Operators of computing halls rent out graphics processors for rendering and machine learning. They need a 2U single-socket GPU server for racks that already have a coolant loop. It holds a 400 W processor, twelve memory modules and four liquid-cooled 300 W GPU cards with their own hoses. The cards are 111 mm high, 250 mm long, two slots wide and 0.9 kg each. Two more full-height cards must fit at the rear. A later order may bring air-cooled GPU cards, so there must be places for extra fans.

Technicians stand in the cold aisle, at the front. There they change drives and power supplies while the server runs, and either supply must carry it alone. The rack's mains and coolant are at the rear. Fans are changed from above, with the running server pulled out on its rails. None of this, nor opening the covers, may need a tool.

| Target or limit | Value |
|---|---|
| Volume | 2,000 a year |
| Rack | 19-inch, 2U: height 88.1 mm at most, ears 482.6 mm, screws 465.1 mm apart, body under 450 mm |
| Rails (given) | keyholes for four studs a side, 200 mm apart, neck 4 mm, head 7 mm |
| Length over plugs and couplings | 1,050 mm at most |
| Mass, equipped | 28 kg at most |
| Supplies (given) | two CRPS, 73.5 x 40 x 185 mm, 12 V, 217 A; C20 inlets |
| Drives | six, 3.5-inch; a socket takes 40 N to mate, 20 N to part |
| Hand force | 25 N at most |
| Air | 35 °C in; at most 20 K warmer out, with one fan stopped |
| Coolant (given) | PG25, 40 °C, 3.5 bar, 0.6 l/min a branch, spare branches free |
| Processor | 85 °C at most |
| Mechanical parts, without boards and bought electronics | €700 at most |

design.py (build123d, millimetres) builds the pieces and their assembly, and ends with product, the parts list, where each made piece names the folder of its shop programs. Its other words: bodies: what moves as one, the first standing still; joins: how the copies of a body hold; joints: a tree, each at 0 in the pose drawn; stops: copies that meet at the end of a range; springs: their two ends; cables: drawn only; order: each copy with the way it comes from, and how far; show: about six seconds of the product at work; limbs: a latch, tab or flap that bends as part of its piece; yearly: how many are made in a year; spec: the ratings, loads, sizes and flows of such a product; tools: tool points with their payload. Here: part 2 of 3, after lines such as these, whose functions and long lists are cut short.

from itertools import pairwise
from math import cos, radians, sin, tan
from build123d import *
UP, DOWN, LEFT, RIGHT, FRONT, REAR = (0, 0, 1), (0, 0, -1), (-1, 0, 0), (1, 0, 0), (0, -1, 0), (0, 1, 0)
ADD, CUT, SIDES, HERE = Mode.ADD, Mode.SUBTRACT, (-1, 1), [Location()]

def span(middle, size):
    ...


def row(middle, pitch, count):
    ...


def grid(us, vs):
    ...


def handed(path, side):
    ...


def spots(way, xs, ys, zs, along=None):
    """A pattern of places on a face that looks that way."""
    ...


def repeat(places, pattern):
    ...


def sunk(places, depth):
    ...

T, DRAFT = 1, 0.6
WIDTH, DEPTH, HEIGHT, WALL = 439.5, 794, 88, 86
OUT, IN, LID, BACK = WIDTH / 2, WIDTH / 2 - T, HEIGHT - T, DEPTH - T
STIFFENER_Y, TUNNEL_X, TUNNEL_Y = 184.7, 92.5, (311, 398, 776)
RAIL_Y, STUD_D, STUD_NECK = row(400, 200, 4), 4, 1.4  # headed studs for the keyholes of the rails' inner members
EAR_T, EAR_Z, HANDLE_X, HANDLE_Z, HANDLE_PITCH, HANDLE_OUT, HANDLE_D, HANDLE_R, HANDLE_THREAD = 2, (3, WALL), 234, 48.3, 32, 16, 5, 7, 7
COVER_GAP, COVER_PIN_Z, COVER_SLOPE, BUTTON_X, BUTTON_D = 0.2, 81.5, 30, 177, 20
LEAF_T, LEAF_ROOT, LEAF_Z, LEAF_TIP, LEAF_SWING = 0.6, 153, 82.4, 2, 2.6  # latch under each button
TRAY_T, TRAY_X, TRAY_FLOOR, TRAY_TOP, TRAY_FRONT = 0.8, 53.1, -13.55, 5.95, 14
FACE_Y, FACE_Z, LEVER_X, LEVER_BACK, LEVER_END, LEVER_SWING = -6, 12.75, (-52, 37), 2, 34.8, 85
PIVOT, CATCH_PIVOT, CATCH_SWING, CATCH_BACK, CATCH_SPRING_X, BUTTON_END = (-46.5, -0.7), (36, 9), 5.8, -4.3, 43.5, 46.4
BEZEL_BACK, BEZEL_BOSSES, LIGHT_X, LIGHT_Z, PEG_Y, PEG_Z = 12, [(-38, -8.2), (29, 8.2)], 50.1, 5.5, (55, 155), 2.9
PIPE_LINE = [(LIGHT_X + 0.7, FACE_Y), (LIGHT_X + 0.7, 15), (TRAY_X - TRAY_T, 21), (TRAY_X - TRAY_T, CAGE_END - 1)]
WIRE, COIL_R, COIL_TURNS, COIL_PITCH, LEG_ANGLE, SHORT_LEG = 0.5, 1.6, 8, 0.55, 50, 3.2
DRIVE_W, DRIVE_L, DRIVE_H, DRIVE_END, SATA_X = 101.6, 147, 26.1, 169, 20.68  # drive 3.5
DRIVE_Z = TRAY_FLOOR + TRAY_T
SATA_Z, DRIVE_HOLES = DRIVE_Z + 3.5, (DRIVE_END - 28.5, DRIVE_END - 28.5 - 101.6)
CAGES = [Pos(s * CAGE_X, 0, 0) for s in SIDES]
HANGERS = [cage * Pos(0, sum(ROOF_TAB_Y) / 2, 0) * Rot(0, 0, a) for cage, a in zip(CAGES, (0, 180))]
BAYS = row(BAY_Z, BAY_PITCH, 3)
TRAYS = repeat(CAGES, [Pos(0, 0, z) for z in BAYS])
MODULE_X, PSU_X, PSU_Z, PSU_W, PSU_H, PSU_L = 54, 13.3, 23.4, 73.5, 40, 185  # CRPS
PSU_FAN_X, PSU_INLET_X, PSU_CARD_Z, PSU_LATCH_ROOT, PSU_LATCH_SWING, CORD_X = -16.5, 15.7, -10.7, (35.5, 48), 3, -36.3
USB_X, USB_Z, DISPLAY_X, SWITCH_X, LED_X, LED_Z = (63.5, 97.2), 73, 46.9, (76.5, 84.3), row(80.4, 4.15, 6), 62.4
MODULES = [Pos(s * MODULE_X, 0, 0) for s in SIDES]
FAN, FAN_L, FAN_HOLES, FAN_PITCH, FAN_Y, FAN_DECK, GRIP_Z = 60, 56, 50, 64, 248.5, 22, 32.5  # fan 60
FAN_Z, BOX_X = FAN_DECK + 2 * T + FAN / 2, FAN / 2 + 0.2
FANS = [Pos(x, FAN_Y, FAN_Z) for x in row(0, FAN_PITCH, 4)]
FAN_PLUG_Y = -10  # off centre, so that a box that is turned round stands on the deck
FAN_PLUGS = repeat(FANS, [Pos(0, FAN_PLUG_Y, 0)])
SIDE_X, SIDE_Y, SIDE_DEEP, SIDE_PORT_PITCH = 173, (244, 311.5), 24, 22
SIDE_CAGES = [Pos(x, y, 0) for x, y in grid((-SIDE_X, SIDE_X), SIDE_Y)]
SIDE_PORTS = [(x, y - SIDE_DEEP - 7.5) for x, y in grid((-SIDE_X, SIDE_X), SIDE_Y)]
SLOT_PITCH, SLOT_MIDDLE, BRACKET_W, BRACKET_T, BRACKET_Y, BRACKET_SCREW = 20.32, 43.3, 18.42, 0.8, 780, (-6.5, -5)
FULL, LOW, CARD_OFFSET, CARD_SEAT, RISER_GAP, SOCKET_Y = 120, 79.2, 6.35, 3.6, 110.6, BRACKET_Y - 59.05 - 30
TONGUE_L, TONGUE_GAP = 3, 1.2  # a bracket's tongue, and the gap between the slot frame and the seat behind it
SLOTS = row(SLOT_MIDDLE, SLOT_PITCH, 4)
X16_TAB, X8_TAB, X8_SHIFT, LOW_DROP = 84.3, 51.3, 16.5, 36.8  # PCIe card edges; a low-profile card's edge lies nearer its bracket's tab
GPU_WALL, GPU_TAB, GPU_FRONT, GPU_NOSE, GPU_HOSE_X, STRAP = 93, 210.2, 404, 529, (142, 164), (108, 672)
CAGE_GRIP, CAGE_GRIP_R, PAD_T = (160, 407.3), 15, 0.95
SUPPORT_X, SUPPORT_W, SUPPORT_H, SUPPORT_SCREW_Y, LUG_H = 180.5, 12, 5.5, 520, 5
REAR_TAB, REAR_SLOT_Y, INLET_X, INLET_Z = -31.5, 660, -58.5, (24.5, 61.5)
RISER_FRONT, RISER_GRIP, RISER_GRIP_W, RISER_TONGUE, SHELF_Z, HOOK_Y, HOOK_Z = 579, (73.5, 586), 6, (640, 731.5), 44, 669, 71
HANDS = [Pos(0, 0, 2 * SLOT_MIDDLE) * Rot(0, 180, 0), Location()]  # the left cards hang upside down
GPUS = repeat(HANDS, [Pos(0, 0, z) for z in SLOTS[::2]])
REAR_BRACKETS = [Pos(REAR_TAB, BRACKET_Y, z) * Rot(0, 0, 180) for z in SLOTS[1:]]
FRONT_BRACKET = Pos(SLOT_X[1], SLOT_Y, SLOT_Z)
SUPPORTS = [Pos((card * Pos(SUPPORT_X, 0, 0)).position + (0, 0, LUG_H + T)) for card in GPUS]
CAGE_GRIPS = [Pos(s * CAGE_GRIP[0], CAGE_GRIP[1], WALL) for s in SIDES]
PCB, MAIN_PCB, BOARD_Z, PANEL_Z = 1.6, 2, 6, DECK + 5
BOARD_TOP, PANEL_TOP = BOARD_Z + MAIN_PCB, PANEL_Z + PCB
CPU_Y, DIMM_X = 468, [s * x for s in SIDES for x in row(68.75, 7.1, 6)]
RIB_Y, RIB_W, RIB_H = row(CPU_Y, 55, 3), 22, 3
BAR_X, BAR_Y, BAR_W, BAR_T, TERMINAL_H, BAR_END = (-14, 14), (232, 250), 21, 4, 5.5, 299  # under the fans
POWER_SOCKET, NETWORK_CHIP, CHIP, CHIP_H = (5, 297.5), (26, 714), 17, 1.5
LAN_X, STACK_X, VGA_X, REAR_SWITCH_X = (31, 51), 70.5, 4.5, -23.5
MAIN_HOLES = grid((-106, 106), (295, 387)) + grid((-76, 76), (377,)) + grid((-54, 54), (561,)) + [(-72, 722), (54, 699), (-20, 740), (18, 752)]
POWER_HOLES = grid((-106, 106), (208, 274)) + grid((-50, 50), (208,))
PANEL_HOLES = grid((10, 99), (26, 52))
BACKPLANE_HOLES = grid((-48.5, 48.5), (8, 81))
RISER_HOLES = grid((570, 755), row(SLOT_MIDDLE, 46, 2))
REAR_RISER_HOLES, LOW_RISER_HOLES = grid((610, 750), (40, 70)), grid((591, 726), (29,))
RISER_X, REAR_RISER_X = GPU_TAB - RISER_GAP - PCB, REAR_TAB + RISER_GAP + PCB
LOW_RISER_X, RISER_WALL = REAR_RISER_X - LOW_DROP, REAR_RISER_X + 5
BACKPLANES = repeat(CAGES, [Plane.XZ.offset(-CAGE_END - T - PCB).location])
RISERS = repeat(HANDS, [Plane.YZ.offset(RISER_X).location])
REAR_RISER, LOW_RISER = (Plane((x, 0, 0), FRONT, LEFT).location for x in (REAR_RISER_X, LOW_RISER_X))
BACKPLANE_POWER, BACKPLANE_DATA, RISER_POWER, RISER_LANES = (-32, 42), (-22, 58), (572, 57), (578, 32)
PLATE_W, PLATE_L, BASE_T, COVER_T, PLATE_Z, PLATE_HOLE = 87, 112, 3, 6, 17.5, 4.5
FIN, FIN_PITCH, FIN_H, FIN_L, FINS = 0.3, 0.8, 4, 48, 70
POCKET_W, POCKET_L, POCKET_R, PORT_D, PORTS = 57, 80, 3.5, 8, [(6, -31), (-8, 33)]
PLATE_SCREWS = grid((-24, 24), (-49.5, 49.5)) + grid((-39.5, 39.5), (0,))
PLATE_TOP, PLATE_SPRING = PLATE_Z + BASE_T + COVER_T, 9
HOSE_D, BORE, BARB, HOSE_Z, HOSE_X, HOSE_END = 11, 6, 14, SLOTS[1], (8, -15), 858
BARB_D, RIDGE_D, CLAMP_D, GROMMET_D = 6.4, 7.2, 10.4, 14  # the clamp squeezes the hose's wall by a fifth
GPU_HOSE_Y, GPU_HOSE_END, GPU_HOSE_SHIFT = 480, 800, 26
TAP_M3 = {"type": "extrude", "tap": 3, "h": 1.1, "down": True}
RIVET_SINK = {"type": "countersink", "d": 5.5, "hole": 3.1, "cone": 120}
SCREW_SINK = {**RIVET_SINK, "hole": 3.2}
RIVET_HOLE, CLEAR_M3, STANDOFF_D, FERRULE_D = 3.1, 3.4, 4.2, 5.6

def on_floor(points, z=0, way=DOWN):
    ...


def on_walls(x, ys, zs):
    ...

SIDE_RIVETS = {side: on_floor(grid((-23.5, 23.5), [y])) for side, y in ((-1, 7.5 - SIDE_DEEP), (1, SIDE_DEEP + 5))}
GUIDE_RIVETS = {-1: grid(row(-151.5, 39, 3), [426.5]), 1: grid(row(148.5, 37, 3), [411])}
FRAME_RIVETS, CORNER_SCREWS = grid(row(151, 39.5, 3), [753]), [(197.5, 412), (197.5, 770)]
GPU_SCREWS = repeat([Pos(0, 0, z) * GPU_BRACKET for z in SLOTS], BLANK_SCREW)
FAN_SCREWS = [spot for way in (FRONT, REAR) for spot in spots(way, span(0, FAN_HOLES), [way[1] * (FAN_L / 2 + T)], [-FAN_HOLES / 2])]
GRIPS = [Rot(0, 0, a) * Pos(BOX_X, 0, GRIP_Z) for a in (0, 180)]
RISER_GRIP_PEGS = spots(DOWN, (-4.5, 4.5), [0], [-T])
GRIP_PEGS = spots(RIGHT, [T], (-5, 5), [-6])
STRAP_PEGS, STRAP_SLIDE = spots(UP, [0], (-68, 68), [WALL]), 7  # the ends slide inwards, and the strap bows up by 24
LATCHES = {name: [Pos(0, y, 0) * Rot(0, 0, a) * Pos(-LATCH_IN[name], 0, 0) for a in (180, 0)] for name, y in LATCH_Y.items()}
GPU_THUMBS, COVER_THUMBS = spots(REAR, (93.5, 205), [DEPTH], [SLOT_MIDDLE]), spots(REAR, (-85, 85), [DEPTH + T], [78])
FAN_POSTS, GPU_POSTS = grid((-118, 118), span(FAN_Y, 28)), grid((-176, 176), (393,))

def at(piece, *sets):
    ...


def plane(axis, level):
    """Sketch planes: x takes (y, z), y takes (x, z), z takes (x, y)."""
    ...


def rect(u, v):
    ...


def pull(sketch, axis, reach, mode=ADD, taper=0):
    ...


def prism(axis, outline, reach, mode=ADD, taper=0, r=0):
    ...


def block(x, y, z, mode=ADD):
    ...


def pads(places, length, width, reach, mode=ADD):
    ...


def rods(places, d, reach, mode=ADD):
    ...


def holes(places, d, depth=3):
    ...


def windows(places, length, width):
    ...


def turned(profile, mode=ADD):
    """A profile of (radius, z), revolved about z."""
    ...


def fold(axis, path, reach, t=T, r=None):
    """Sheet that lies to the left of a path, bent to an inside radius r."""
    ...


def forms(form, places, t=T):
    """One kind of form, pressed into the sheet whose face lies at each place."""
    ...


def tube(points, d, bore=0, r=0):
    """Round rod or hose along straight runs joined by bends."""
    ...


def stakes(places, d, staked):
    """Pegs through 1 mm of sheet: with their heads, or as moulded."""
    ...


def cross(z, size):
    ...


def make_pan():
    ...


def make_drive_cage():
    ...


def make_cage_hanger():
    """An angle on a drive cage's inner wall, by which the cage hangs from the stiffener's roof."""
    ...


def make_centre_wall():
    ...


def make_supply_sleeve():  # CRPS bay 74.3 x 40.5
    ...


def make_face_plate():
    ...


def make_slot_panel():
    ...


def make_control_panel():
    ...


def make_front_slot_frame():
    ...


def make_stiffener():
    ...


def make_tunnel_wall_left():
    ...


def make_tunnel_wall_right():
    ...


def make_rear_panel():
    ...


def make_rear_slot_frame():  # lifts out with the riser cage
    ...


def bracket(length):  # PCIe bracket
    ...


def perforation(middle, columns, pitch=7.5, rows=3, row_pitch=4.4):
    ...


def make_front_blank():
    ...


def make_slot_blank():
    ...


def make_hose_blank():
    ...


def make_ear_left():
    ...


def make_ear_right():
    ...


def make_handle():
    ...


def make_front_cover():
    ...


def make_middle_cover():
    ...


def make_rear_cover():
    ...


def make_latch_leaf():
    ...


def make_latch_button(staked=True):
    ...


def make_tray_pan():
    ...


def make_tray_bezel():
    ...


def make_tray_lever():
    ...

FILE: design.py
def make_tray_button():
    (px, py), front = CATCH_PIVOT, FACE_Y - 0.2
    with BuildPart() as button:
        with BuildSketch() as plan:
            Polygon((35, CATCH_BACK), (35, front + 0.8), (36.3, front), (BUTTON_END, front), (BUTTON_END, CATCH_BACK), (38.4, CATCH_BACK), (38.4, py), (36.4, py),
                    (36.4, CATCH_BACK), align=None)
            with Locations(CATCH_PIVOT):
                RegularPolygon(2.4, 8, major_radius=False, rotation=22.5)
        for side in SIDES:
            pull(plan.sketch, "z", (0, side * 10), taper=DRAFT)
            prism("z", [(31.8, BEZEL_BACK - 0.03), (31.8, py + 1.2), (34.4, py + 0.4), (34.4, py + 2), (33.2, BEZEL_BACK - 0.03)], (0, side * 5), taper=DRAFT)
        rods(spots(REAR, [CATCH_SPRING_X], [CATCH_BACK], [0]), 3.4, (-0.2, 2))
        prism("y", [(41.5, -2.6), (44.5, 0), (41.5, 2.6)], (front, front + 0.15), CUT)
        with BuildSketch(plane("z", 0)) as bore:
            with Locations(CATCH_PIVOT):
                Circle(1.05)
        for side in SIDES:
            pull(bore.sketch, "z", (0, side * 10), CUT, -DRAFT)
    return button.part


def lever_spring():
    """Tip, coil and tip of the torsion spring, about the lever's pin."""
    way = Vector(cos(radians(LEG_ANGLE)), sin(radians(LEG_ANGLE)))
    high = COIL_PITCH * (COIL_TURNS + (180 - LEG_ANGLE) / 360)
    start = way.rotate(Axis.Z, 90) * COIL_R - Vector(0, 0, high / 2)
    long_leg = (BEZEL_BACK - PIVOT[1] - start.Y - WIRE / 2 * way.X) / way.Y
    return start + way * long_leg, start, Vector(0, -COIL_R, high / 2), Vector(SHORT_LEG, -COIL_R, high / 2)


def make_lever_spring():
    a, b, c, d = lever_spring()
    with BuildPart() as spring:
        rods(HERE, 2 * COIL_R + WIRE + 0.02, (b.Z - WIRE / 2 - 0.01, c.Z + WIRE / 2 + 0.01))
        rods(HERE, 2 * COIL_R - WIRE - 0.02, span(0, 10), CUT)
        for root, tip in ((b, a), (c, d)):
            rods([Plane(root, z_dir=tip - root).location], WIRE, (0, (tip - root).length))
    return spring.part


def coil(outer, wire, length):
    with BuildPart() as spring:
        turned(rect((outer / 2 - wire, outer / 2), (0, length)))
    return spring.part


BUTTON_SPRING = {"outer": 5, "wire": 0.5, "length": BEZEL_BACK - CATCH_BACK}
PLATE_COIL = {"outer": 7.4, "wire": 1.2, "length": PLATE_SPRING}


def make_button_spring():
    return coil(**BUTTON_SPRING)


def make_light_pipe(staked=True):  # behind the two lamp holes
    x, end = PIPE_LINE[-1]
    with BuildPart() as pipe:
        for path in ([(LIGHT_Z, 15), (PEG_Z + 1.7, 19)], [(-LIGHT_Z, 21), (PEG_Z - 1.7, 33)]):
            line = [(FACE_Y + 1.6, path[0][0]), *[(y, z) for z, y in path], (end, path[1][0])]
            prism("x", [(y, z - 0.8) for y, z in line] + [(y, z + 0.8) for y, z in line[::-1]], (48, x))
        for y in PEG_Y:
            block((x - 2, x), span(y, 4), (-LIGHT_Z - 0.8, PEG_Z + 1.5))
        prism("z", PIPE_LINE + [(u - 1.4, y) for u, y in PIPE_LINE[::-1]], span(0, 20), Mode.INTERSECT)
        pegs = spots(RIGHT, [x], PEG_Y, [PEG_Z])
        rods(pegs, 1.5, (0, TRAY_T if staked else 1.3))
        if staked:
            with Locations(*sunk(pegs, 0.25 - TRAY_T)):
                Cone(0.8, 1.3, 0.5)
    return pipe.part


# ---------------------------------------------------------------- fans

def make_fan_cage():
    a, b = span(FAN_Y, FAN_L + 6.6)
    with BuildPart() as cage:
        fold("x", [(a, WALL - 2 * T), (a, FAN_DECK), (b, FAN_DECK), (b, WALL - 2 * T)], span(0, 4 * FAN_PITCH + 4))
        for x in span(0, FAN_PITCH):  # a flange behind each middle fan
            fold("x", [(b + 13.5, WALL), (b - T, WALL), (b - T, 80)], span(x, 55))
            block(span(x, 40), (b - T, b + 3.6), (WALL - 3 * T, WALL), CUT)
        forms({"type": "halfshear", "d": 3.5, "h": 0.4}, spots(UP, (-47.5, -32, 32, 47.5), [b + 8.7], [WALL]))
        holes(at("Screw", "fans"), CLEAR_M3)
        windows(sunk(FAN_PLUGS, FAN_Z - FAN_DECK - T), 14, 14)
        for way, y in ((REAR, a + T), (FRONT, b - T)):
            for side in SIDES:  # guides between the fan boxes; each opening lies towards the middle
                xs = [side * (x - 2.75) for x in (FAN_PITCH, 2 * FAN_PITCH)] + [2.75] * (side < 0)
                forms({"type": "lance", "w": 10, "l": 5.5, "rise": 90}, spots(way, xs, [y], (40, 74), (0, 0, -side * way[1])))
            windows(repeat(FANS, spots(way, row(0, 10.4, 5), [y - FAN_Y], [1])), 9, 52)
    return cage.part


def make_fan_box():
    x, y, floor = BOX_X + T, FAN_L / 2 + T, -FAN / 2 - T
    with BuildPart() as box:
        fold("y", [(-x, GRIP_Z - 0.5), (-x, floor), (x, floor), (x, GRIP_Z - 0.5)], span(0, FAN_L - 2 * T))
        for side in SIDES:
            fold("x", [(-y, -20), (-y, floor), (y, floor), (y, -20)], (side * 20.5, side * (BOX_X - T)))
        prism("z", rect(span(0, 52), span(0, 36)), (floor, floor + T), CUT, r=2)
        holes(FAN_SCREWS, 5)
        holes(repeat(GRIPS, GRIP_PEGS), 2.6)
    return box.part


def make_grip(staked=True):
    with BuildPart() as grip:
        prism("x", rect(span(0, 19), (-9.5, 0)), (0, -1.6), r=0.8)
        prism("x", rect(span(0, 19), (-2, 0)), (-1.6, -6), taper=DRAFT, r=0.8)
        stakes(GRIP_PEGS, 2.5, staked)
    return grip.part


def side_cage(side):
    """Half of a cage for an 80 mm fan: its front or rear wall with one side wall."""
    y = SIDE_DEEP
    face = spots((0, side, 0), [0], [side * y], [43])
    with BuildPart() as half:
        fold("z", [(side * 40.8, side * y), (-side * 42, side * y), (-side * 42, side * (1.2 - y))], (3 * T, WALL - 2 * T))
        if side < 0:
            fold("x", [(-y, 20), (-y, T), (12 - y, T)], span(0, 76))
            for x in (-20.5, 20.5):  # the fan's plug passes between these tabs
                fold("x", [(T - y, 80), (T - y, WALL), (-y - 5.5, WALL)], span(x, 19))
        else:
            fold("x", [(y - T, 20), (y - T, T), (y + 9.5, T)], span(0, 76))
        holes(face, 72)
        holes(repeat(face, [Pos(u, v, 0) for u, v in grid(span(0, 71.5), span(0, 71.5))]), 4.5)  # fan 80
        holes(SIDE_RIVETS[side], RIVET_HOLE)
    return half.part


def make_side_cage():
    return side_cage(1)


def make_side_cage_front():
    return side_cage(-1)


# ---------------------------------------------------------------- card cages

def gpu_cage(side):
    with BuildPart() as cage:
        fold("y", handed([(110, WALL), (GPU_WALL, WALL), (GPU_WALL, T + RIB_H + 0.5)], side), (GPU_FRONT - 2, TUNNEL_Y[2]))
        outline = [(GPU_WALL + 2, 402), (207, 402), (207, 460), (128, 493), (128, 667), (207, 745), (207, 783), (GPU_WALL + 2, 783)]
        with BuildSketch(plane("z", WALL - T)) as top:
            Polygon(*handed(outline, side), align=None)
            fillet([v for v in top.vertices() if abs(v.X) > 100 and v.Y < 780], 9)
            fillet(top.vertices().sort_by_distance((side * 207, 783))[0], 2)
            with Locations((side * CAGE_GRIP[0], CAGE_GRIP[1])):
                Circle(CAGE_GRIP_R)
            with Locations(grid([side * 207], (424.7, 755.5))):
                Rectangle(8, 2, mode=CUT)
        pull(top.sketch, "z", (WALL - T, WALL))
        prism("z", rect(span(side * STRAP[0], 15), span(STRAP[1], 111)), (WALL - T, WALL), CUT, r=4)
        for peg in STRAP_PEGS:
            y = peg.position.Y * (1 - STRAP_SLIDE / 2 / abs(peg.position.Y))
            prism("z", rect(span(side * STRAP[0], 4.2), span(STRAP[1] + y, STRAP_SLIDE + 4.2)), (WALL - T, WALL), CUT, r=2)
        holes(sunk(at("Short standoff", f"gpu {side}"), -T), STANDOFF_D)
        grip_arc(CAGE_GRIPS[side > 0], 2.5, (-T, 0), CUT)
        forms(RIVET_SINK, at("Rivet", f"gpu {side}"))
        forms(SCREW_SINK, at("Corner screw", f"gpu {side}"))
    return cage.part


def make_gpu_cage_left():
    return gpu_cage(-1)


def make_gpu_cage_right():
    return gpu_cage(1)


def make_gpu_frame():
    low, high = span(SLOT_MIDDLE, 2 * (WALL - T - SLOT_MIDDLE))
    y, ear = BRACKET_Y, span(SLOT_MIDDLE, 12)
    with BuildPart() as frame:
        fold("x", [(746, low), (y + T, low), (y + T, high), (746, high)], (107, 203))
        fold("z", [(100, y), (GPU_TAB, y), (GPU_TAB, BACK - 2 * T)], (low + 2 * T, high - 2 * T))
        fold("z", [(GPU_TAB, y + 5), (GPU_TAB, BACK), (200, BACK)], ear)
        fold("z", [(89, BACK - T), (98, BACK - T), (98, y), (110, y)], ear)
        windows(spots(REAR, [151.5], [y + T], SLOTS), 96, 12.7)
        holes(on_floor(FRAME_RIVETS, low) + on_floor(FRAME_RIVETS, high, UP), RIVET_HOLE)
        forms(TAP_M3, sunk(GPU_SCREWS, BRACKET_T) + sunk(GPU_THUMBS, T))
        forms({**TAP_M3, "h": 0.8}, on_floor(CORNER_SCREWS[1:], low) + on_floor(CORNER_SCREWS[1:], high, UP))  # the cards' brackets pass these
    return frame.part

def gpu_guide(side):  # under the cage's top
    y, (post, _) = GPU_FRONT, GPU_POSTS[side > 0]
    with BuildPart() as guide:
        fold("x", [(432, WALL - T), (y, WALL - T), (y, BOARD_Z + 2 * T)], span(side * 154.5, 97))
        fold("x", [(y, 20), (y, BOARD_Z + T), (386, BOARD_Z + T)], span(post - side * 14, 44))
        prism("y", rect(span(side * 141, 56), (15, 70)), span(y, 4), CUT, r=3)
        for x, _, z in (bar.position for bar in SUPPORTS if side * bar.position.X > 0):  # ledges for the card supports, open outwards
            block((x - side * (SUPPORT_W / 2 + 0.3), side * OUT), span(y, 4), (z - SUPPORT_H, z + 0.3), CUT)
        holes(on_floor(GUIDE_RIVETS[side], WALL - T, UP), RIVET_HOLE)
        holes(at("Thumbscrew", f"foot {side}"), FERRULE_D)
        forms(TAP_M3, on_floor(handed(CORNER_SCREWS[:1], side), WALL - T, UP))
    return guide.part


def make_gpu_guide_left():
    return gpu_guide(-1)


def make_gpu_guide_right():
    return gpu_guide(1)


def make_card_support():
    x = SUPPORT_W / 2
    with BuildPart() as bar:
        fold("y", [(x, -SUPPORT_H), (x, 0), (-x, 0), (-x, -SUPPORT_H)], (GPU_FRONT - 4, GPU_NOSE - 1))
        forms(TAP_M3, on_floor([(0, SUPPORT_SCREW_Y)], 0, UP))
    return bar.part


def grip_arc(place, width, reach, mode=ADD):
    with BuildSketch(Plane(place).offset(reach[0])) as band:
        with BuildLine(mode=Mode.PRIVATE) as middle:
            CenterArc((0, 0), 10.5, 215, 110)
        SlotArc(middle.edge(), width)
    pull(band.sketch, "z", reach, mode)


def make_cage_grip(staked=True):
    """A finger pad under the half-round tab of a GPU cage; its rib comes through the tab and is staked over."""
    r = CAGE_GRIP_R - 0.5
    with BuildPart() as grip:
        turned([(0, -T), (r, -T), (r - 0.1, -6), (r - 1.4, -6), (r - 1.5, -2.6), (0, -2.6)])
        prism("x", [(-4, 0), (-4.1, -6), (r, -6), (r, 0)], (-r, r), CUT)
        grip_arc(Location(), 2.4, (-T, 0 if staked else 0.8))
        if staked:
            grip_arc(Location(), 3.6, (0, 0.5))
    return grip.part


def make_riser_grip(staked=True):
    with BuildPart() as grip:
        with BuildSketch():
            SlotOverall(17, RISER_GRIP_W)
        extrude(amount=PAD_T)
        stakes(RISER_GRIP_PEGS, 2.5, staked)
    return grip.part


def make_cage_strap(staked=True):
    with BuildPart() as strap:
        prism("z", rect(span(0, 7), span(0, 144)), (WALL - T, WALL - 2 * T), r=3)
        stakes(STRAP_PEGS, 4, staked)
    return strap.part

def make_riser_cage():
    x, inner, hook = RISER_WALL, 63.5, span(HOOK_Z, 13)
    with BuildPart() as cage:
        fold("y", [(x, 30), (x, WALL), (inner, WALL)], (RISER_FRONT, 765))
        fillet(cage.edges().filter_by(Axis.Z).sort_by_distance((inner, RISER_FRONT, WALL))[0], 6)
        prism("z", [(inner, 760), (x - 2 * T, 760), (x - 2 * T, BACK - 2 * T), (-26, BACK - 2 * T), (-26, 768), (inner, 768)], (WALL - T, WALL))
        prism("z", [(68, 721.5), (74, 721.5), (74, 737), (77.5, 739.5), (77.5, 757), (68, 757)], (WALL - T, WALL), CUT)
        block(span(REAR_RISER_X - PCB / 2, 2.8), (RISER_TONGUE[0] - 1, RISER_TONGUE[1] + 1), (WALL - T, WALL), CUT)
        block(span(x, 4), span(HOOK_Y, 88), (30, 81.5), CUT)
        block((x - T, x), (760, BRACKET_Y - TONGUE_GAP), (SHELF_Z, 81.5))  # stands behind the tongues of the full-height blanks
        for side in SIDES:  # hooks that drop over the studs of the tunnel wall
            path = [(x, 50), (x, 42), (TUNNEL_X - T - 0.2, 36), (TUNNEL_X - T - 0.2, 24)]
            fold("z", [(u, HOOK_Y + side * v) for u, v in path][::-side], hook)
        rods(at("Keyhole stud", "hooks"), STUD_D + 0.2, (0, STUD_NECK), CUT)
        pads(repeat(at("Keyhole stud", "hooks"), [Pos(0, 5, 0)]), STUD_D + 0.2, 10, (0, STUD_NECK), CUT)
        holes(sunk(at("Short standoff", "rear"), -T), STANDOFF_D)
        holes(repeat([Pos(*RISER_GRIP, WALL)], RISER_GRIP_PEGS), 2.6)
        forms(RIVET_SINK, at("Rivet", "shelf"))
        forms(SCREW_SINK, at("Flat screw", "riser"))
    return cage.part


def make_riser_shelf():
    """Carries the low-profile riser."""
    x, wall, front = LOW_RISER_X + 5 - T, RISER_WALL - T, RISER_FRONT + 3
    with BuildPart() as shelf:
        fold("y", [(68, SHELF_Z), (x, SHELF_Z), (x, 22)], (front, 735))
        fold("y", [(60, SHELF_Z - T), (wall, SHELF_Z - T), (wall, SHELF_Z + 14)], (front, front + 18))
        holes(sunk(at("Short standoff", "low"), -T), STANDOFF_D)
        holes(at("Rivet", "shelf"), RIVET_HOLE)
    return shelf.part


# ---------------------------------------------------------------- boards and busbars

def board(outline, thickness, points, vents=()):
    with BuildPart() as bare:
        prism("z", outline, (0, thickness), r=0.8)
        holes(on_floor(points), 3.2)
        for vent in vents:
            prism("z", vent, (0, thickness), CUT, r=1.5)
    return bare.part


def make_main_board():
    half = [(115, 285), (115, 395), (90, 395), (90, 545), (87, 548), (87, 791)]
    return board(half + handed(half, -1), MAIN_PCB, MAIN_HOLES)


def make_power_board():  # under the fans
    return board(rect(span(0, 226), (PSU_L + 1.5, 282)), MAIN_PCB, POWER_HOLES)


def make_panel_board():
    return board(rect((4, 105.5), (2, 58)), PCB, PANEL_HOLES)


def make_backplane():
    vents = [rect((0, 42), (z - 2, z + 9)) for z in BAYS] + [rect((-42, -8), (6, 30))]
    return board(rect(span(0, 108.6), (3, 85.5)), PCB, BACKPLANE_HOLES, vents)


def make_gpu_riser():
    return board(rect((560, 765), span(SLOT_MIDDLE, 81.2)), PCB, RISER_HOLES + [(RISER_POWER[0] - 3.7, RISER_POWER[1])])  # the last takes the plug's peg


def riser_edge(length):
    """A PCIe card edge with its key, hanging from z = 21."""
    (a, b), tip = span(-REAR_SLOT_Y, length), BOARD_TOP + CARD_SEAT
    key = span(a + 12.15, 1.9)
    return [(a, 21), (a, tip), (key[0], tip), (key[0], 20), (key[1], 20), (key[1], tip), (b, tip), (b, 21)]


def make_rear_riser():
    (a, b), top = RISER_TONGUE, WALL - 2.4  # the tongue stands in the slot of the cage's top
    outline = [(-760, 21), *riser_edge(X16_TAB), (-603, 21), (-603, top), (-a, top), (-a, WALL - 0.2), (-b, WALL - 0.2), (-b, top), (-760, top)]
    return board(outline, PCB, [(-y, z) for y, z in REAR_RISER_HOLES])


def make_low_riser():
    outline = [(-740, 21), *riser_edge(X8_TAB), (-582, 21), (-582, SHELF_Z), (-740, SHELF_Z)]
    return board(outline, PCB, [(-y, z) for y, z in LOW_RISER_HOLES])


def make_busbar():
    with BuildPart() as bar:
        prism("z", rect(span(0, BAR_W), (BAR_Y[0] - 9, BAR_END)), (0, BAR_T), r=2)
        holes(on_floor(grid([0], BAR_Y)), 4.5, BAR_T)
    return bar.part


# ---------------------------------------------------------------- cold plate

def make_plate_base():
    with BuildPart() as base:
        block(span(0, PLATE_W), span(0, PLATE_L), (0, BASE_T))
        holes(on_floor(PLATE_SCREWS), PLATE_HOLE, BASE_T)
        pads([Pos(x, 0, BASE_T) for x in row(0, FIN_PITCH, FINS)], FIN, FIN_L, (0, FIN_H))
    return base.part


def make_plate_lid():
    with BuildPart() as lid:
        block(span(0, PLATE_W), span(0, PLATE_L), (0, COVER_T))
        prism("z", rect(span(0, POCKET_W), span(0, POCKET_L)), (0, FIN_H), CUT, r=POCKET_R)
        holes(on_floor(PLATE_SCREWS), PLATE_HOLE, COVER_T)
        holes(on_floor(PORTS), PORT_D, COVER_T)
    return lid.part


def make_plate_spring():
    return coil(**PLATE_COIL)


# ---------------------------------------------------------------- bought: fasteners

def revolved(profile, recess=0):
    with BuildPart() as part:
        turned(profile)
        if recess:
            cross(max(z for r, z in profile), recess)
    return part.part


def pan_screw(d, length, head, high):
    r = head / 2
    return revolved([(0, -length), (0.38 * d, -length), (d / 2, 0.12 * d - length), (d / 2, 0), (r, 0), (r, 0.45 * high), (0.57 * r, high), (0, high)], 0.5 * head)


def flat_screw(d, length, head, cone):
    return revolved([(0, -length), (d / 2, -length), (d / 2, (d - head) / 2 / tan(radians(cone / 2))), (head / 2, 0), (0, 0)], 0.45 * head)


def rivet(d, head, grip):
    """Countersunk tubular rivet, as set."""
    r, end = d / 2, -grip - 0.7
    return revolved([(0.3 * d, end), (0.75 * d, end), (0.75 * d, -grip), (r, -grip), (r, (d - head) / 2 / tan(radians(60))), (head / 2, 0), (0.3 * d, 0)])


def standoff(length):
    return revolved(rect((1.5, STANDOFF_D / 2), (0, length)))


def clinch_nut(thread, shank, body, high):
    return revolved([(thread / 2, -0.9), (shank / 2, -0.9), (shank / 2, 0), (body / 2, 0), (body / 2, high), (thread / 2, high)])


def make_busbar_screw():
    """With a captive conical washer, pressed flat."""
    return revolved([(0, -9), (2, -9), (2, 0), (4.5, 0), (4.5, 1), (3.8, 1), (3.8, 2), (2.4, 3.2), (0, 3.2)], 3.8)


def pin(d, length):
    return revolved(rect((0, d / 2), length))


def make_tray_pin():
    """Its upper end is knurled, and bites into the plastic."""
    with BuildPart() as hinge_pin:
        rods(HERE, 2, (0, 24))
        pads([Rot(0, 0, a) for a in range(0, 180, 30)], 2.08, 0.2, (22.5, 24))
    return hinge_pin.part


def make_cover_pin():
    return revolved([(0, -3), (2, -3), (2, -T), (1.5, -T), (1.5, -0.72), (2.75, 0), (0, 0)])


def make_keyhole_stud():
    r, head = STUD_D / 2, STUD_NECK + 1
    return revolved([(0, -T), (2.75, -T), (1.5, -0.28), (1.5, 0), (r, 0), (r, STUD_NECK), (3.5, STUD_NECK), (3.5, head), (0, head)])


def make_earth_lug():
    with BuildPart() as lug:
        rods(HERE, 8.5, (0, 0.8))
        block((0, 14), span(0, 4.5), (0, 0.8))
        rods(HERE, 4.3, (0, 0.8), CUT)
    return lug.part


def make_earth_nut():
    with BuildPart() as nut:
        with BuildSketch():
            RegularPolygon(3.5, 6, major_radius=False)
            Circle(2, mode=CUT)
        extrude(amount=3.2)
    return nut.part


def make_plate_screw():
    seat = PLATE_Z - 0.5 - PLATE_TOP - PLATE_SPRING
    return revolved([(0, seat - 4), (1.5, seat - 4), (1.5, seat), (2.1, seat), (2.1, 0), (4.2, 0), (4.2, 2), (3.6, 2.6), (0, 2.6)], 4)


def make_ferrule():
    r = FERRULE_D / 2
    return revolved([(1.6, -T), (r + 0.04, -T), (r + 0.04, 0), (r + 0.8, 0), (r + 0.8, 6), (1.6, 6)])


def make_rack_ferrule():
    """Flared into the ear's countersink."""
    return revolved([(2.6, -EAR_T), (4.6, -EAR_T), (4, 0.6 - EAR_T), (4, 0), (4.8, 0), (4.8, 10), (2.6, 10)])


def make_thumbscrew():
    return revolved([(0, -4.3), (1.5, -4.3), (1.5, 6), (3.8, 6), (3.8, 1.5), (5.5, 1.5), (5.5, 9), (4.8, 9.7), (0, 9.7)], 4.5)


def make_rack_screw():
    return revolved([(0, -11), (2.5, -11), (2.5, -2.8), (3.2, -2.8), (3.2, -2.1), (2.5, -2.1), (2.5, 10), (4.3, 10), (4.3, 14), (3.4, 14.8), (0, 14.8)], 5.5)


def make_rack_knob():
    with BuildPart() as knob:
        turned([(5, 3), (6.5, 3), (6.5, 13.5), (5.6, 14.5), (4.28, 14.5), (4.28, 10), (5, 10)])
        pads([Rot(0, 0, a) * Pos(6.5, 0, 0) for a in range(0, 360, 20)], 0.6, 0.8, (6, 13), CUT)
    return knob.part


# ---------------------------------------------------------------- bought: supplies and mains

PSU_FAN = spots(FRONT, [PSU_FAN_X], [0], [0])
PSU_INLET = spots(FRONT, [PSU_INLET_X], [0], [0], UP)
C20_PINS = [(Pos(-6.5, 4, 0), 15), (Pos(6.5, 4, 0), 15), (Pos(0, -4, 0), 18)]  # C19/20: earth is the longest


def make_supply():
    with BuildPart() as case:
        block(span(0, PSU_W), (0, PSU_L), span(0, PSU_H))
        block((32, PSU_W / 2), (0, PSU_LATCH_ROOT[1] + 2), span(0, 12.4), CUT)
        pads(PSU_INLET, 33, 24, (-22, 0), CUT)
        holes(PSU_FAN, 37, 28)
        rods(PSU_FAN, 16, (-28, -0.5))
        pads(repeat(PSU_FAN, [Rot(0, 0, 45), Rot(0, 0, 135)]), 38, 2.5, (-1.5, -0.5))
    return case.part


def make_supply_edge():  # CRPS card edge
    with BuildPart() as edge:
        block(span(0, 64), (PSU_L, PSU_L + 11), span(PSU_CARD_Z, PCB))
    return edge.part


def blades(hub, tip, reach, count):
    for angle in range(0, 360, 360 // count):
        pads([Rot(0, 0, angle) * Pos((hub + tip) / 4, 0, sum(reach) / 2) * Rot(50, 0, 0)], (tip - hub) / 2, 0.8, span(0, tip / 3))


def make_supply_fan():  # flat blades
    with BuildPart() as fan:
        turned([(8, -28), (18.5, -28), (18.5, -2), (17.9, -2), (17.9, -27), (9.5, -27), (9.5, -2), (8, -2)])
        blades(17, 33, (-12, -2), 5)
    return fan.part


def make_supply_guard():
    with BuildPart() as guard:
        for r in (8.5, 14.3):
            turned(rect(span(r, 1.2), (0.6, 1.6)))
        for turn in (Rot(0, 0, a) for a in range(0, 360, 90)):
            eye = turn * Pos(16, 16, 0)
            pads([turn * Rot(0, 0, 45) * Pos(14.5, 0, 0)], 13, 1.2, (0, 1.1))
            rods([eye], 7, (0, 1.1))
            rods([eye], 5, (1.1, 2.6))
            pads([eye, eye * Rot(0, 0, 90)], 3, 0.7, (1.4, 2.6), CUT)
    return guard.part


def inlet(length, width, flange):
    pads(HERE, length, width, (-22, 0))
    prism("z", rect(span(0, flange[0]), span(0, flange[1])), (0, 2), r=2)
    pads(HERE, 29, 21, (-18, 2), CUT)
    for place, high in C20_PINS:
        pads([place], 6, 2, (-18, high - 18))


def make_supply_inlet():
    with BuildPart() as socket:
        inlet(33, 24, (36, 25))
    return socket.part


def make_supply_handle():
    with BuildPart() as handle:
        prism("y", [(-36.3, -10.5), (-36.3, -19), (0, -19), (0, -14.3), (-33.3, -14.3), (-33.3, -10.5)], (-6.5, -3), r=1.2)
        block((-36.3, -34), (-3, 0), (-12.4, -11))
    return handle.part


def make_supply_latch():
    x, root = PSU_W / 2, PSU_LATCH_ROOT[1]
    with BuildPart() as latch:
        block((x - 1.4, x - 0.6), (-4, root + 1.5), span(0, 12))
        prism("z", [(x - 0.6, 17), (x - 1.4, 17), (x + 0.7, 8.2), (x + 1.5, 8.2)], span(0, 8))
    return latch.part


def make_supply_tab():
    with BuildPart() as tab:
        prism("y", rect((PSU_W / 2 - 4.6, PSU_W / 2 - 0.3), span(-1, 19)), (-15, -4), r=1.8)
    return tab.part


def make_supply_plug():
    with BuildPart() as plug:
        pads(HERE, 30, 30, (2, 24))
        fillet(plug.edges(), 2)
        pads(HERE, 28, 20, (-16, 2))
        for place, high in C20_PINS:
            pads([place], 6.4, 1.94, (-16, 1), CUT)  # the contacts grip the pins
        pads([Pos(0, y, 24) for y in row(0, 3.6, 3)], 18, 1.3, (0, 0.6))
        neck = [Plane((0, 15, 14), RIGHT, REAR).location]
        rods(neck, 13.5, (0, 24))
        for side, places in ((1, (7, 16)), (-1, (3, 11.5, 20))):
            pads([neck[0] * Pos(side * 4.5, 0, z) for z in places], 6, 16, span(0, 2.6), CUT)
        rods(neck, 10, (0, 24))
    return plug.part


def snaps(length, width):
    """Barbs behind 1 mm of sheet, on a body of that size."""
    for side in SIDES:
        prism("y", [(side * length / 2, -T), (side * (length / 2 + 0.7), -T), (side * length / 2, -T - 3)], span(0, width / 2))


def make_mains_inlet():
    with BuildPart() as socket:
        inlet(33, 26, (38, 31))
        snaps(33, 26)
        for place, high in C20_PINS:
            pads([place], 6.3, 0.8, (-30, -22))
    return socket.part


def make_inlet_boot():  # shuts in the live tabs
    with BuildPart() as boot:
        pads(HERE, 35, 28, (-37, -10))
        pads(HERE, 32.8, 25.8, (-36, -10), CUT)
        rods(HERE, 10, (-37, -36), CUT)
    return boot.part


def make_boot_tie():  # squeezes the boot's wall by a fifth on the inlet's body
    with BuildPart() as tie:
        pads(HERE, 36.6, 29.6, span(-16, 3.6))
        block((17.3, 22), span(0, 6), span(-16, 6))
        pads(HERE, 34.6, 27.6, span(-16, 6), CUT)
    return tie.part


def make_cable_tie():
    with BuildPart() as tie:
        prism("x", rect(span(0, 26), (0.2, 13.5)), span(0, 4.8), r=2)
        prism("x", rect(span(0, 24), (1.2, 12.5)), span(0, 4.8), CUT, r=1)
        block(span(0, 7), span(0, 7), (12.5, 17))
    return tie.part


def make_cord_bushing():
    with BuildPart() as bushing:
        prism("z", rect(span(0, 17), span(0, 18.5)), (0, 2.5), r=1)
        pads(HERE, 13.8, 14.8, (-7, 0))
        snaps(13.8, 14.8)
        turned([(0, 2.5), (7.6, 2.5), (6, 5.5), (0, 5.5)])
        rods(HERE, 10, (-7, 6), CUT)
    return bushing.part


# ---------------------------------------------------------------- bought: fans, drives, cards

def make_fan():  # fan 60, with flat blades
    axis = spots(FRONT, [0], [0], [0])
    with BuildPart() as rotor:
        rods(HERE, 30, span(0, FAN_L - 2))
        for z in (-13, 13):
            blades(28, 52, span(z, 20), 5)
        pads(HERE + [Rot(0, 0, 90)], 58, 2.5, span(0, 3))
    with BuildPart() as fan:
        for side in SIDES:
            prism("y", rect(span(0, FAN), span(0, FAN)), (side * FAN_L / 2, side * (FAN_L / 2 - 4)), r=3)
        rods(axis, FAN - 0.5, span(0, FAN_L))
        block(span(0, 8), span(FAN_PLUG_Y, 8), (BOARD_TOP + 3 - FAN_Z, -FAN / 2 + 1))
        rods(axis, 57, span(0, FAN_L), CUT)
        rods(repeat(axis, [Pos(x, y, 0) for x, y in grid(span(0, FAN_HOLES), span(0, FAN_HOLES))]), 4.2, span(0, FAN_L), CUT)
        add(axis[0] * rotor.part)
    return fan.part


def make_drive():
    with BuildPart() as drive:
        block(span(0, DRIVE_W), (DRIVE_END - DRIVE_L, DRIVE_END), (DRIVE_Z, DRIVE_Z + DRIVE_H))
        block(span(SATA_X, 42.7), (DRIVE_END - 5.5, DRIVE_END), span(SATA_Z, 5.6), CUT)
        holes(on_walls(DRIVE_W / 2, DRIVE_HOLES, [DRIVE_Z + 6.35]), 3.5, 5)
    return drive.part

def make_gpu():
    tip = GPU_TAB - RISER_GAP + CARD_SEAT
    with BuildPart() as card:  # PCIe card 111.15 high
        prism("z", rect((tip + 12, tip + 111.15), (GPU_NOSE, BRACKET_Y - BRACKET_T)), (-CARD_OFFSET - 1.6, 8.5))
        block((tip, tip + 12), span(SOCKET_Y, X16_TAB), span(-CARD_OFFSET, 1.57))
        block((188, 208), (GPU_NOSE - 7, GPU_NOSE), (-4, 5))
        block(span(SUPPORT_X, SUPPORT_W - 4 * T), (SUPPORT_SCREW_Y - 9, GPU_NOSE), (-LUG_H, LUG_H))
        holes(on_floor([(SUPPORT_X, SUPPORT_SCREW_Y)], LUG_H, UP), 4.2, 2 * LUG_H)
        block((GPU_TAB - 5, GPU_TAB + 5), (BRACKET_Y - 3, BRACKET_Y), span(0, 30), CUT)
    return card.part


def make_gpu_bracket():
    with BuildPart() as slot:
        bracket(FULL)
    with BuildPart() as plate:
        with Locations((0, 0, 0), (0, 0, -SLOT_PITCH)):
            add(slot.part)
        block((10 - FULL, -2), (0, BRACKET_T), (0, -SLOT_PITCH))
        holes(spots(REAR, [x - GPU_TAB for x in GPU_HOSE_X], [BRACKET_T], [-SLOT_PITCH]), HOSE_D)
        holes(perforation(-59, 13) + repeat([Pos(0, 0, -SLOT_PITCH)], perforation(-25, 4) + perforation(-91, 4)), 3)
    return plate.part


def make_gpu_coupler():
    y = GPU_HOSE_Y
    with BuildPart() as coupler:
        tube([(0, GPU_NOSE, 0), (0, y - 22, 0), (-GPU_HOSE_SHIFT, y - 22, SLOT_PITCH), (-GPU_HOSE_SHIFT, y, SLOT_PITCH)], 8, r=14)
        for d, reach in ((12, (482, GPU_NOSE)), (15, (486, 501)), (14, (505, 518))):
            rods(spots(REAR, [0], [0], [0]), d, reach)
    return coupler.part


def hose(start, shift, bend, end):
    with BuildPart() as run:
        tube([(0, start, 0), (0, bend, 0), (shift, bend + 100, 0), (shift, end, 0)], HOSE_D, BORE, 100)
    return run.part


def barb(tip, root):
    ridge = tip + (root - tip) / 4
    return [(BORE / 2 - 0.1, tip), (RIDGE_D / 2, ridge), (BARB_D / 2, ridge), (BARB_D / 2, root)]


def make_grommet():
    r, a, b = GROMMET_D / 2, -BRACKET_T, 0
    return revolved([(5.4, a - 1.5), (r + 1.2, a - 1.5), (r + 1.2, a), (r, a), (r, b), (r + 1.2, b), (r + 1.2, b + 1.5), (5.4, b + 1.5)])


def make_coolant_plug():  # nose of a UQD02 plug
    return revolved([(2, -BARB), *barb(-BARB, 0), (6, 0), (6, 9), (4.7, 9), (4.7, 13), (3.8, 13.5), (3.8, 15.5), (4.7, 16), (4.7, 18),
                     (3.32, 19.5), (3.32, 27), (2, 27)])


def make_hose_clamp():
    with BuildPart() as clamp:
        rods(HERE, CLAMP_D + 1.2, span(0, 7))
        block(span(0, 3.5), (0, -CLAMP_D / 2 - 2.8), span(0, 7))
        rods(HERE, CLAMP_D, span(0, 7), CUT)
    return clamp.part

def make_elbow():
    z, nipple = HOSE_Z - PLATE_TOP, revolved([(0, 7 + BARB), *barb(7 + BARB, 7), (BARB_D / 2, 0), (0, 0)])
    with BuildPart() as elbow:
        prism("z", rect(span(0, 12), span(0, 12)), (0, z + 5), r=2)
        rods(HERE, PORT_D - 0.1, (FIN_H - COVER_T, 0))
        add(spots(REAR, [0], [0], [z])[0] * nipple)
        rods(HERE, 5.5, (-3, z + 2.5), CUT)
        rods(spots(REAR, [0], [0], [z]), 4.6, (0, 7 + BARB), CUT)
    return elbow.part


def make_processor():
    with BuildPart() as chip:
        block(span(0, 72), span(0, 75.4), (BOARD_TOP + 4, BOARD_TOP + 6))
        prism("z", rect(span(0, 62), span(0, 70)), (BOARD_TOP + 6, PLATE_Z), r=3)
    return chip.part


def make_dimm():  # DIMM 133.35 x 31.25
    with BuildPart() as module:
        block(span(0, 1.27), span(0, 133.35), (2, 33.25))
        pads([Pos(0, y, 0) for middle in (-35, 35) for y in row(middle, 11.5, 5)], 3.6, 10, (9, 31))
        pads([Pos(0, y, 0) for y in span(0, 133.35)], 2, 4, (16, 19), CUT)
    return module.part


# ---------------------------------------------------------------- bought: sockets; each stands on z = 0

def socket(length, width, high, slot, depth, funnel=0.8):
    pads(HERE, length, width, (0, high))
    pads(HERE, *slot, (high - depth, high), CUT)
    prism("z", rect(span(0, slot[0] + 2 * funnel), span(0, slot[1] + 2 * funnel)), (high, high - funnel), CUT, 45)


def plain_socket(*sizes):
    with BuildPart() as body:
        socket(*sizes)
    return body.part


def make_cpu_socket():
    with BuildPart() as frame:
        prism("z", rect(span(0, 88), span(0, 114)), (0, 6), r=4)
        pads(HERE, 72.2, 75.6, (4, 6), CUT)
        rods(on_floor(PLATE_SCREWS, 0, UP), 6, (6, PLATE_Z - 0.5 - BOARD_TOP))
        holes(on_floor(PLATE_SCREWS, PLATE_Z - 0.5 - BOARD_TOP, UP), 3, 6)
    return frame.part


def make_dimm_socket():
    with BuildPart() as body:
        block(span(0, 6.3), span(0, 142), (0, 6))
        for side in SIDES:
            prism("x", [(side * y, z) for y, z in [(66.8, 6), (66.8, 16), (66.1, 16), (66.1, 16.6), (66.8, 19), (66.8, 21), (71, 21), (69, 6)]], span(0, 4.5))
        block(span(0, 1.35), span(0, 133.6), (2, 6), CUT)
    return body.part


def make_drive_socket():
    with BuildPart() as body:
        pads(HERE, 43, 6, (0, 3.8))
        pads(HERE, 42.1, 5, (3.8, 7.3))
        prism("z", rect(span(0, 42.1), span(0, 5)), (7.3, 8.6), taper=45)
    return body.part


def make_terminal():
    with BuildPart() as terminal:
        pads(HERE, 13, 13, (0, TERMINAL_H))
        holes([Pos(0, 0, TERMINAL_H)], 4, TERMINAL_H)
    return terminal.part


def make_power_socket():
    x, y = POWER_SOCKET
    with BuildPart() as body:
        pads([Pos(x, y, 0)], 74, 25, (0, 13))
        pads([Pos(u, y + 3.5, 13) for u in row(x, 6, 11)], 1, 18, (-0.8, 0), CUT)
        for u in BAR_X:
            block(span(u, BAR_W + 0.6), (y - 13, BAR_END + 1), (TERMINAL_H, TERMINAL_H + BAR_T), CUT)
    return body.part


def make_fan_port():
    with BuildPart() as body:
        prism("z", rect(span(0, SIDE_PORT_PITCH + 10), span(0, 12)), (0, MAIN_PCB), r=4)
        socket(14, 10, 10, (10.5, 6), 6.5)
        holes(on_floor(grid(span(0, SIDE_PORT_PITCH), [0])), CLEAR_M3)
    return body.part


def make_network_chip():
    with BuildPart() as chip:
        pads(HERE, CHIP, CHIP, (0, CHIP_H))
    return chip.part


def make_chip_sink():
    with BuildPart() as sink:
        pads(HERE, CHIP, CHIP, (0, 1.5))
        pads([Pos(x, 0, 0) for x in row(0, 2, 9)], 1, CHIP, (1.5, 8))
    return sink.part


def usb_mouths(z):
    pads(spots(FRONT, [0], [0], span(z, 8)), 12.8, 5.4, (-10, 0), CUT)


def rj45_mouth(z):  # RJ45 jack 11.9 x 6.8, with the latch slots above
    for width, reach in ((11.9, span(z, 6.8)), (6.3, (z, z + 4.9)), (4.06, (z, z + 6.2))):
        block(span(0, width), (0, 15), reach, CUT)


def make_usb_socket():
    z = USB_Z - PANEL_TOP
    with BuildPart() as shell:
        block(span(0, 14.4), (0, 17), span(z, 15.1))
        block(span(0, 14.4), (3, 17), (0, z))
        usb_mouths(z)
    return shell.part


def make_usb_tongue():
    with BuildPart() as tongue:
        block(span(0, 11.2), (0.6, 9), (0.2, 2.1))
        block(span(0, 12.8), (4, 10), span(0, 5.4))
    return tongue.part


def make_display():
    with BuildPart() as display:
        block(span(0, 15.5), (0, 7), (0, 10.2))
        for x in (-3.6, 3.6):
            pads(spots(FRONT, [x], [0], row(5.1, 3.3, 3)), 2.8, 0.7, (-0.8, 0), CUT)
            pads(spots(FRONT, span(x, 4), [0], row(5.1, 3.3, 2)), 0.7, 2.6, (-0.8, 0), CUT)
    return display.part


def make_switch():
    with BuildPart() as body:
        block(span(0, 7), (3, 9), (0, 7.2))
        holes(spots(FRONT, [0], [3], [3.6]), 4.8, 2)
    return body.part


def make_lan_socket():
    with BuildPart() as jack:
        block(span(0, 16), (0, 21), (0, 13.5))
        rj45_mouth(5.3)
    return jack.part


def make_port_stack():
    with BuildPart() as stack:
        block(span(0, 17.5), (0, 27), (0, 31))
        usb_mouths(9)
        pads(spots(FRONT, [0], [0], span(10.2, 8)), 11.2, 1.9, (-10, -0.6))
        rj45_mouth(22.5)
    return stack.part


def make_vga_socket():
    with BuildPart() as port:
        block(span(0, 31), (0, 14), (0, 12.6))
        prism("y", [(-7.2, 2.4), (7.2, 2.4), (8.4, 10.2), (-8.4, 10.2)], (0, -6), r=1.5)
        rods(spots(FRONT, span(0, 25), [0], [6.3]), 4.8, (0, 5))
        holes(spots(FRONT, row(0, 2.29, 5), [-6], row(6.3, 2, 3)), 1)
    return port.part


def rear_ports(xs):
    return [Pos(x, BACK, BOARD_TOP) * Rot(0, 0, 180) for x in xs]


SWITCHES = [Pos(x, 0, PANEL_TOP) for x in SWITCH_X] + [Pos(REAR_SWITCH_X, DEPTH, BOARD_TOP) * Rot(0, 0, 180)]
DRIVE_SOCKETS = [Pos(SATA_X, z + SATA_Z, PCB) for z in BAYS]
RISER_SOCKETS = [Pos(SOCKET_Y, z - CARD_OFFSET, PCB) for z in SLOTS[::2]]
REAR_SOCKETS = [Pos(-SOCKET_Y, z + CARD_OFFSET, PCB) for z in SLOTS[2:]]
LOW_SOCKET = Pos(-SOCKET_Y - X8_SHIFT, SLOTS[1] + CARD_OFFSET, PCB)
MAIN_SOCKET, MAIN_LOW_SOCKET = (Pos(x - PCB / 2, REAR_SLOT_Y, BOARD_TOP) * Rot(0, 0, 90) for x in (REAR_RISER_X, LOW_RISER_X))
HOSE_START = [CPU_Y + y + 7 for x, y in PORTS]
GPU_HOSES = repeat(GPUS, [Pos(x, 0, 0) for x in GPU_HOSE_X])


def along_hose(x, y, z=HOSE_Z):
    return spots(REAR, [x], [y], [z])[0]


if __name__ == "__main__":
    def many(shape, places):
        return [place * shape for place in places]

    hoses = [hose(y, end - x, 640, HOSE_END) for (x, _), y, end in zip(PORTS, HOSE_START, HOSE_X)]
    plug = make_coolant_plug()
    assembly = Compound(children=[
        Location() * make_pan(),  # Pan-1
        *many(make_drive_cage(), CAGES),  # Drive cage
        *many(make_cage_hanger(), HANGERS),  # Cage hanger
        Location() * make_centre_wall(),  # Centre wall-1
        *many(make_supply_sleeve(), MODULES),  # Supply sleeve
        *many(make_face_plate(), MODULES),  # Face plate
        Location() * make_slot_panel(),  # Slot panel-1
        Location() * make_control_panel(),  # Control panel-1
        Location() * make_front_slot_frame(),  # Front slot frame-1
        FRONT_BRACKET * make_front_blank(),  # Front blank-1
        Location() * make_stiffener(),  # Stiffener-1
        Location() * make_tunnel_wall_left(),  # Tunnel wall left-1
        Location() * make_tunnel_wall_right(),  # Tunnel wall right-1
        Location() * make_rear_panel(),  # Rear panel-1
        Location() * make_rear_slot_frame(),  # Rear slot frame-1
        REAR_BRACKETS[0] * make_hose_blank(),  # Hose blank-1
        *many(make_slot_blank(), REAR_BRACKETS[1:]),  # Slot blank
        Location() * make_ear_left(),  # Ear left-1
        Location() * make_ear_right(),  # Ear right-1
        *many(make_handle(), [Pos(s * HANDLE_X, -EAR_T, HANDLE_Z) for s in SIDES]),  # Handle
        Location() * make_front_cover(),  # Front cover-1
        Location() * make_middle_cover(),  # Middle cover-1
        Location() * make_rear_cover(),  # Rear cover-1
        *many(make_latch_leaf(), sum(LATCHES.values(), [])),  # Latch leaf
        *many(make_latch_button(), repeat(sum(LATCHES.values(), []), [Pos(BUTTON_X, 0, LEAF_Z)])),  # Latch button
        *many(make_tray_pan(), TRAYS),  # Tray pan
        *many(make_tray_bezel(), TRAYS),  # Tray bezel
        *many(make_tray_lever(), TRAYS),  # Tray lever
        *many(make_tray_button(), TRAYS),  # Tray button
        *many(make_light_pipe(), TRAYS),  # Light pipe
        *many(make_lever_spring(), repeat(TRAYS, [Pos(*PIVOT)])),  # Lever spring
        *many(make_button_spring(), repeat(TRAYS, spots(REAR, [CATCH_SPRING_X], [CATCH_BACK], [0]))),  # Button spring
        *many(make_tray_pin(), repeat(TRAYS, [Pos(*PIVOT, -12), Pos(*CATCH_PIVOT, -12)])),  # Tray pin
        Location() * make_fan_cage(),  # Fan cage-1
        *many(make_fan_box(), FANS),  # Fan box
        *many(make_grip(), repeat(FANS, GRIPS)),  # Grip
        *many(make_side_cage(), SIDE_CAGES),  # Side cage
        *many(make_side_cage_front(), SIDE_CAGES),  # Side cage front
        *many(make_fan_port(), on_floor(SIDE_PORTS, BOARD_Z, UP)),  # Fan port
        Location() * make_gpu_cage_left(),  # GPU cage left-1
        Location() * make_gpu_cage_right(),  # GPU cage right-1
        *many(make_gpu_frame(), HANDS),  # GPU frame
        Location() * make_gpu_guide_left(),  # GPU guide left-1
        Location() * make_gpu_guide_right(),  # GPU guide right-1
        *many(make_card_support(), SUPPORTS),  # Card support
        *many(make_cage_grip(), CAGE_GRIPS),  # Cage grip
        *many(make_cage_strap(), [Pos(s * STRAP[0], STRAP[1], 0) for s in SIDES]),  # Cage strap
        Location() * make_riser_cage(),  # Riser cage-1
        Location() * make_riser_shelf(),  # Riser shelf-1
        Pos(*RISER_GRIP, WALL) * make_riser_grip(),  # Riser grip-1
        Pos(0, 0, BOARD_Z) * make_main_board(),  # Main board-1
        Pos(0, 0, BOARD_Z) * make_power_board(),  # Power board-1
        Pos(0, 0, PANEL_Z) * make_panel_board(),  # Panel board-1
        *many(make_backplane(), BACKPLANES),  # Backplane
        *many(make_gpu_riser(), RISERS),  # GPU riser
        REAR_RISER * make_rear_riser(),  # Rear riser-1
        LOW_RISER * make_low_riser(),  # Low riser-1
        *many(make_busbar(), [Pos(x, 0, BOARD_TOP + TERMINAL_H) for x in BAR_X]),  # Busbar
        Pos(0, CPU_Y, PLATE_Z) * make_plate_base(),  # Cold plate base-1
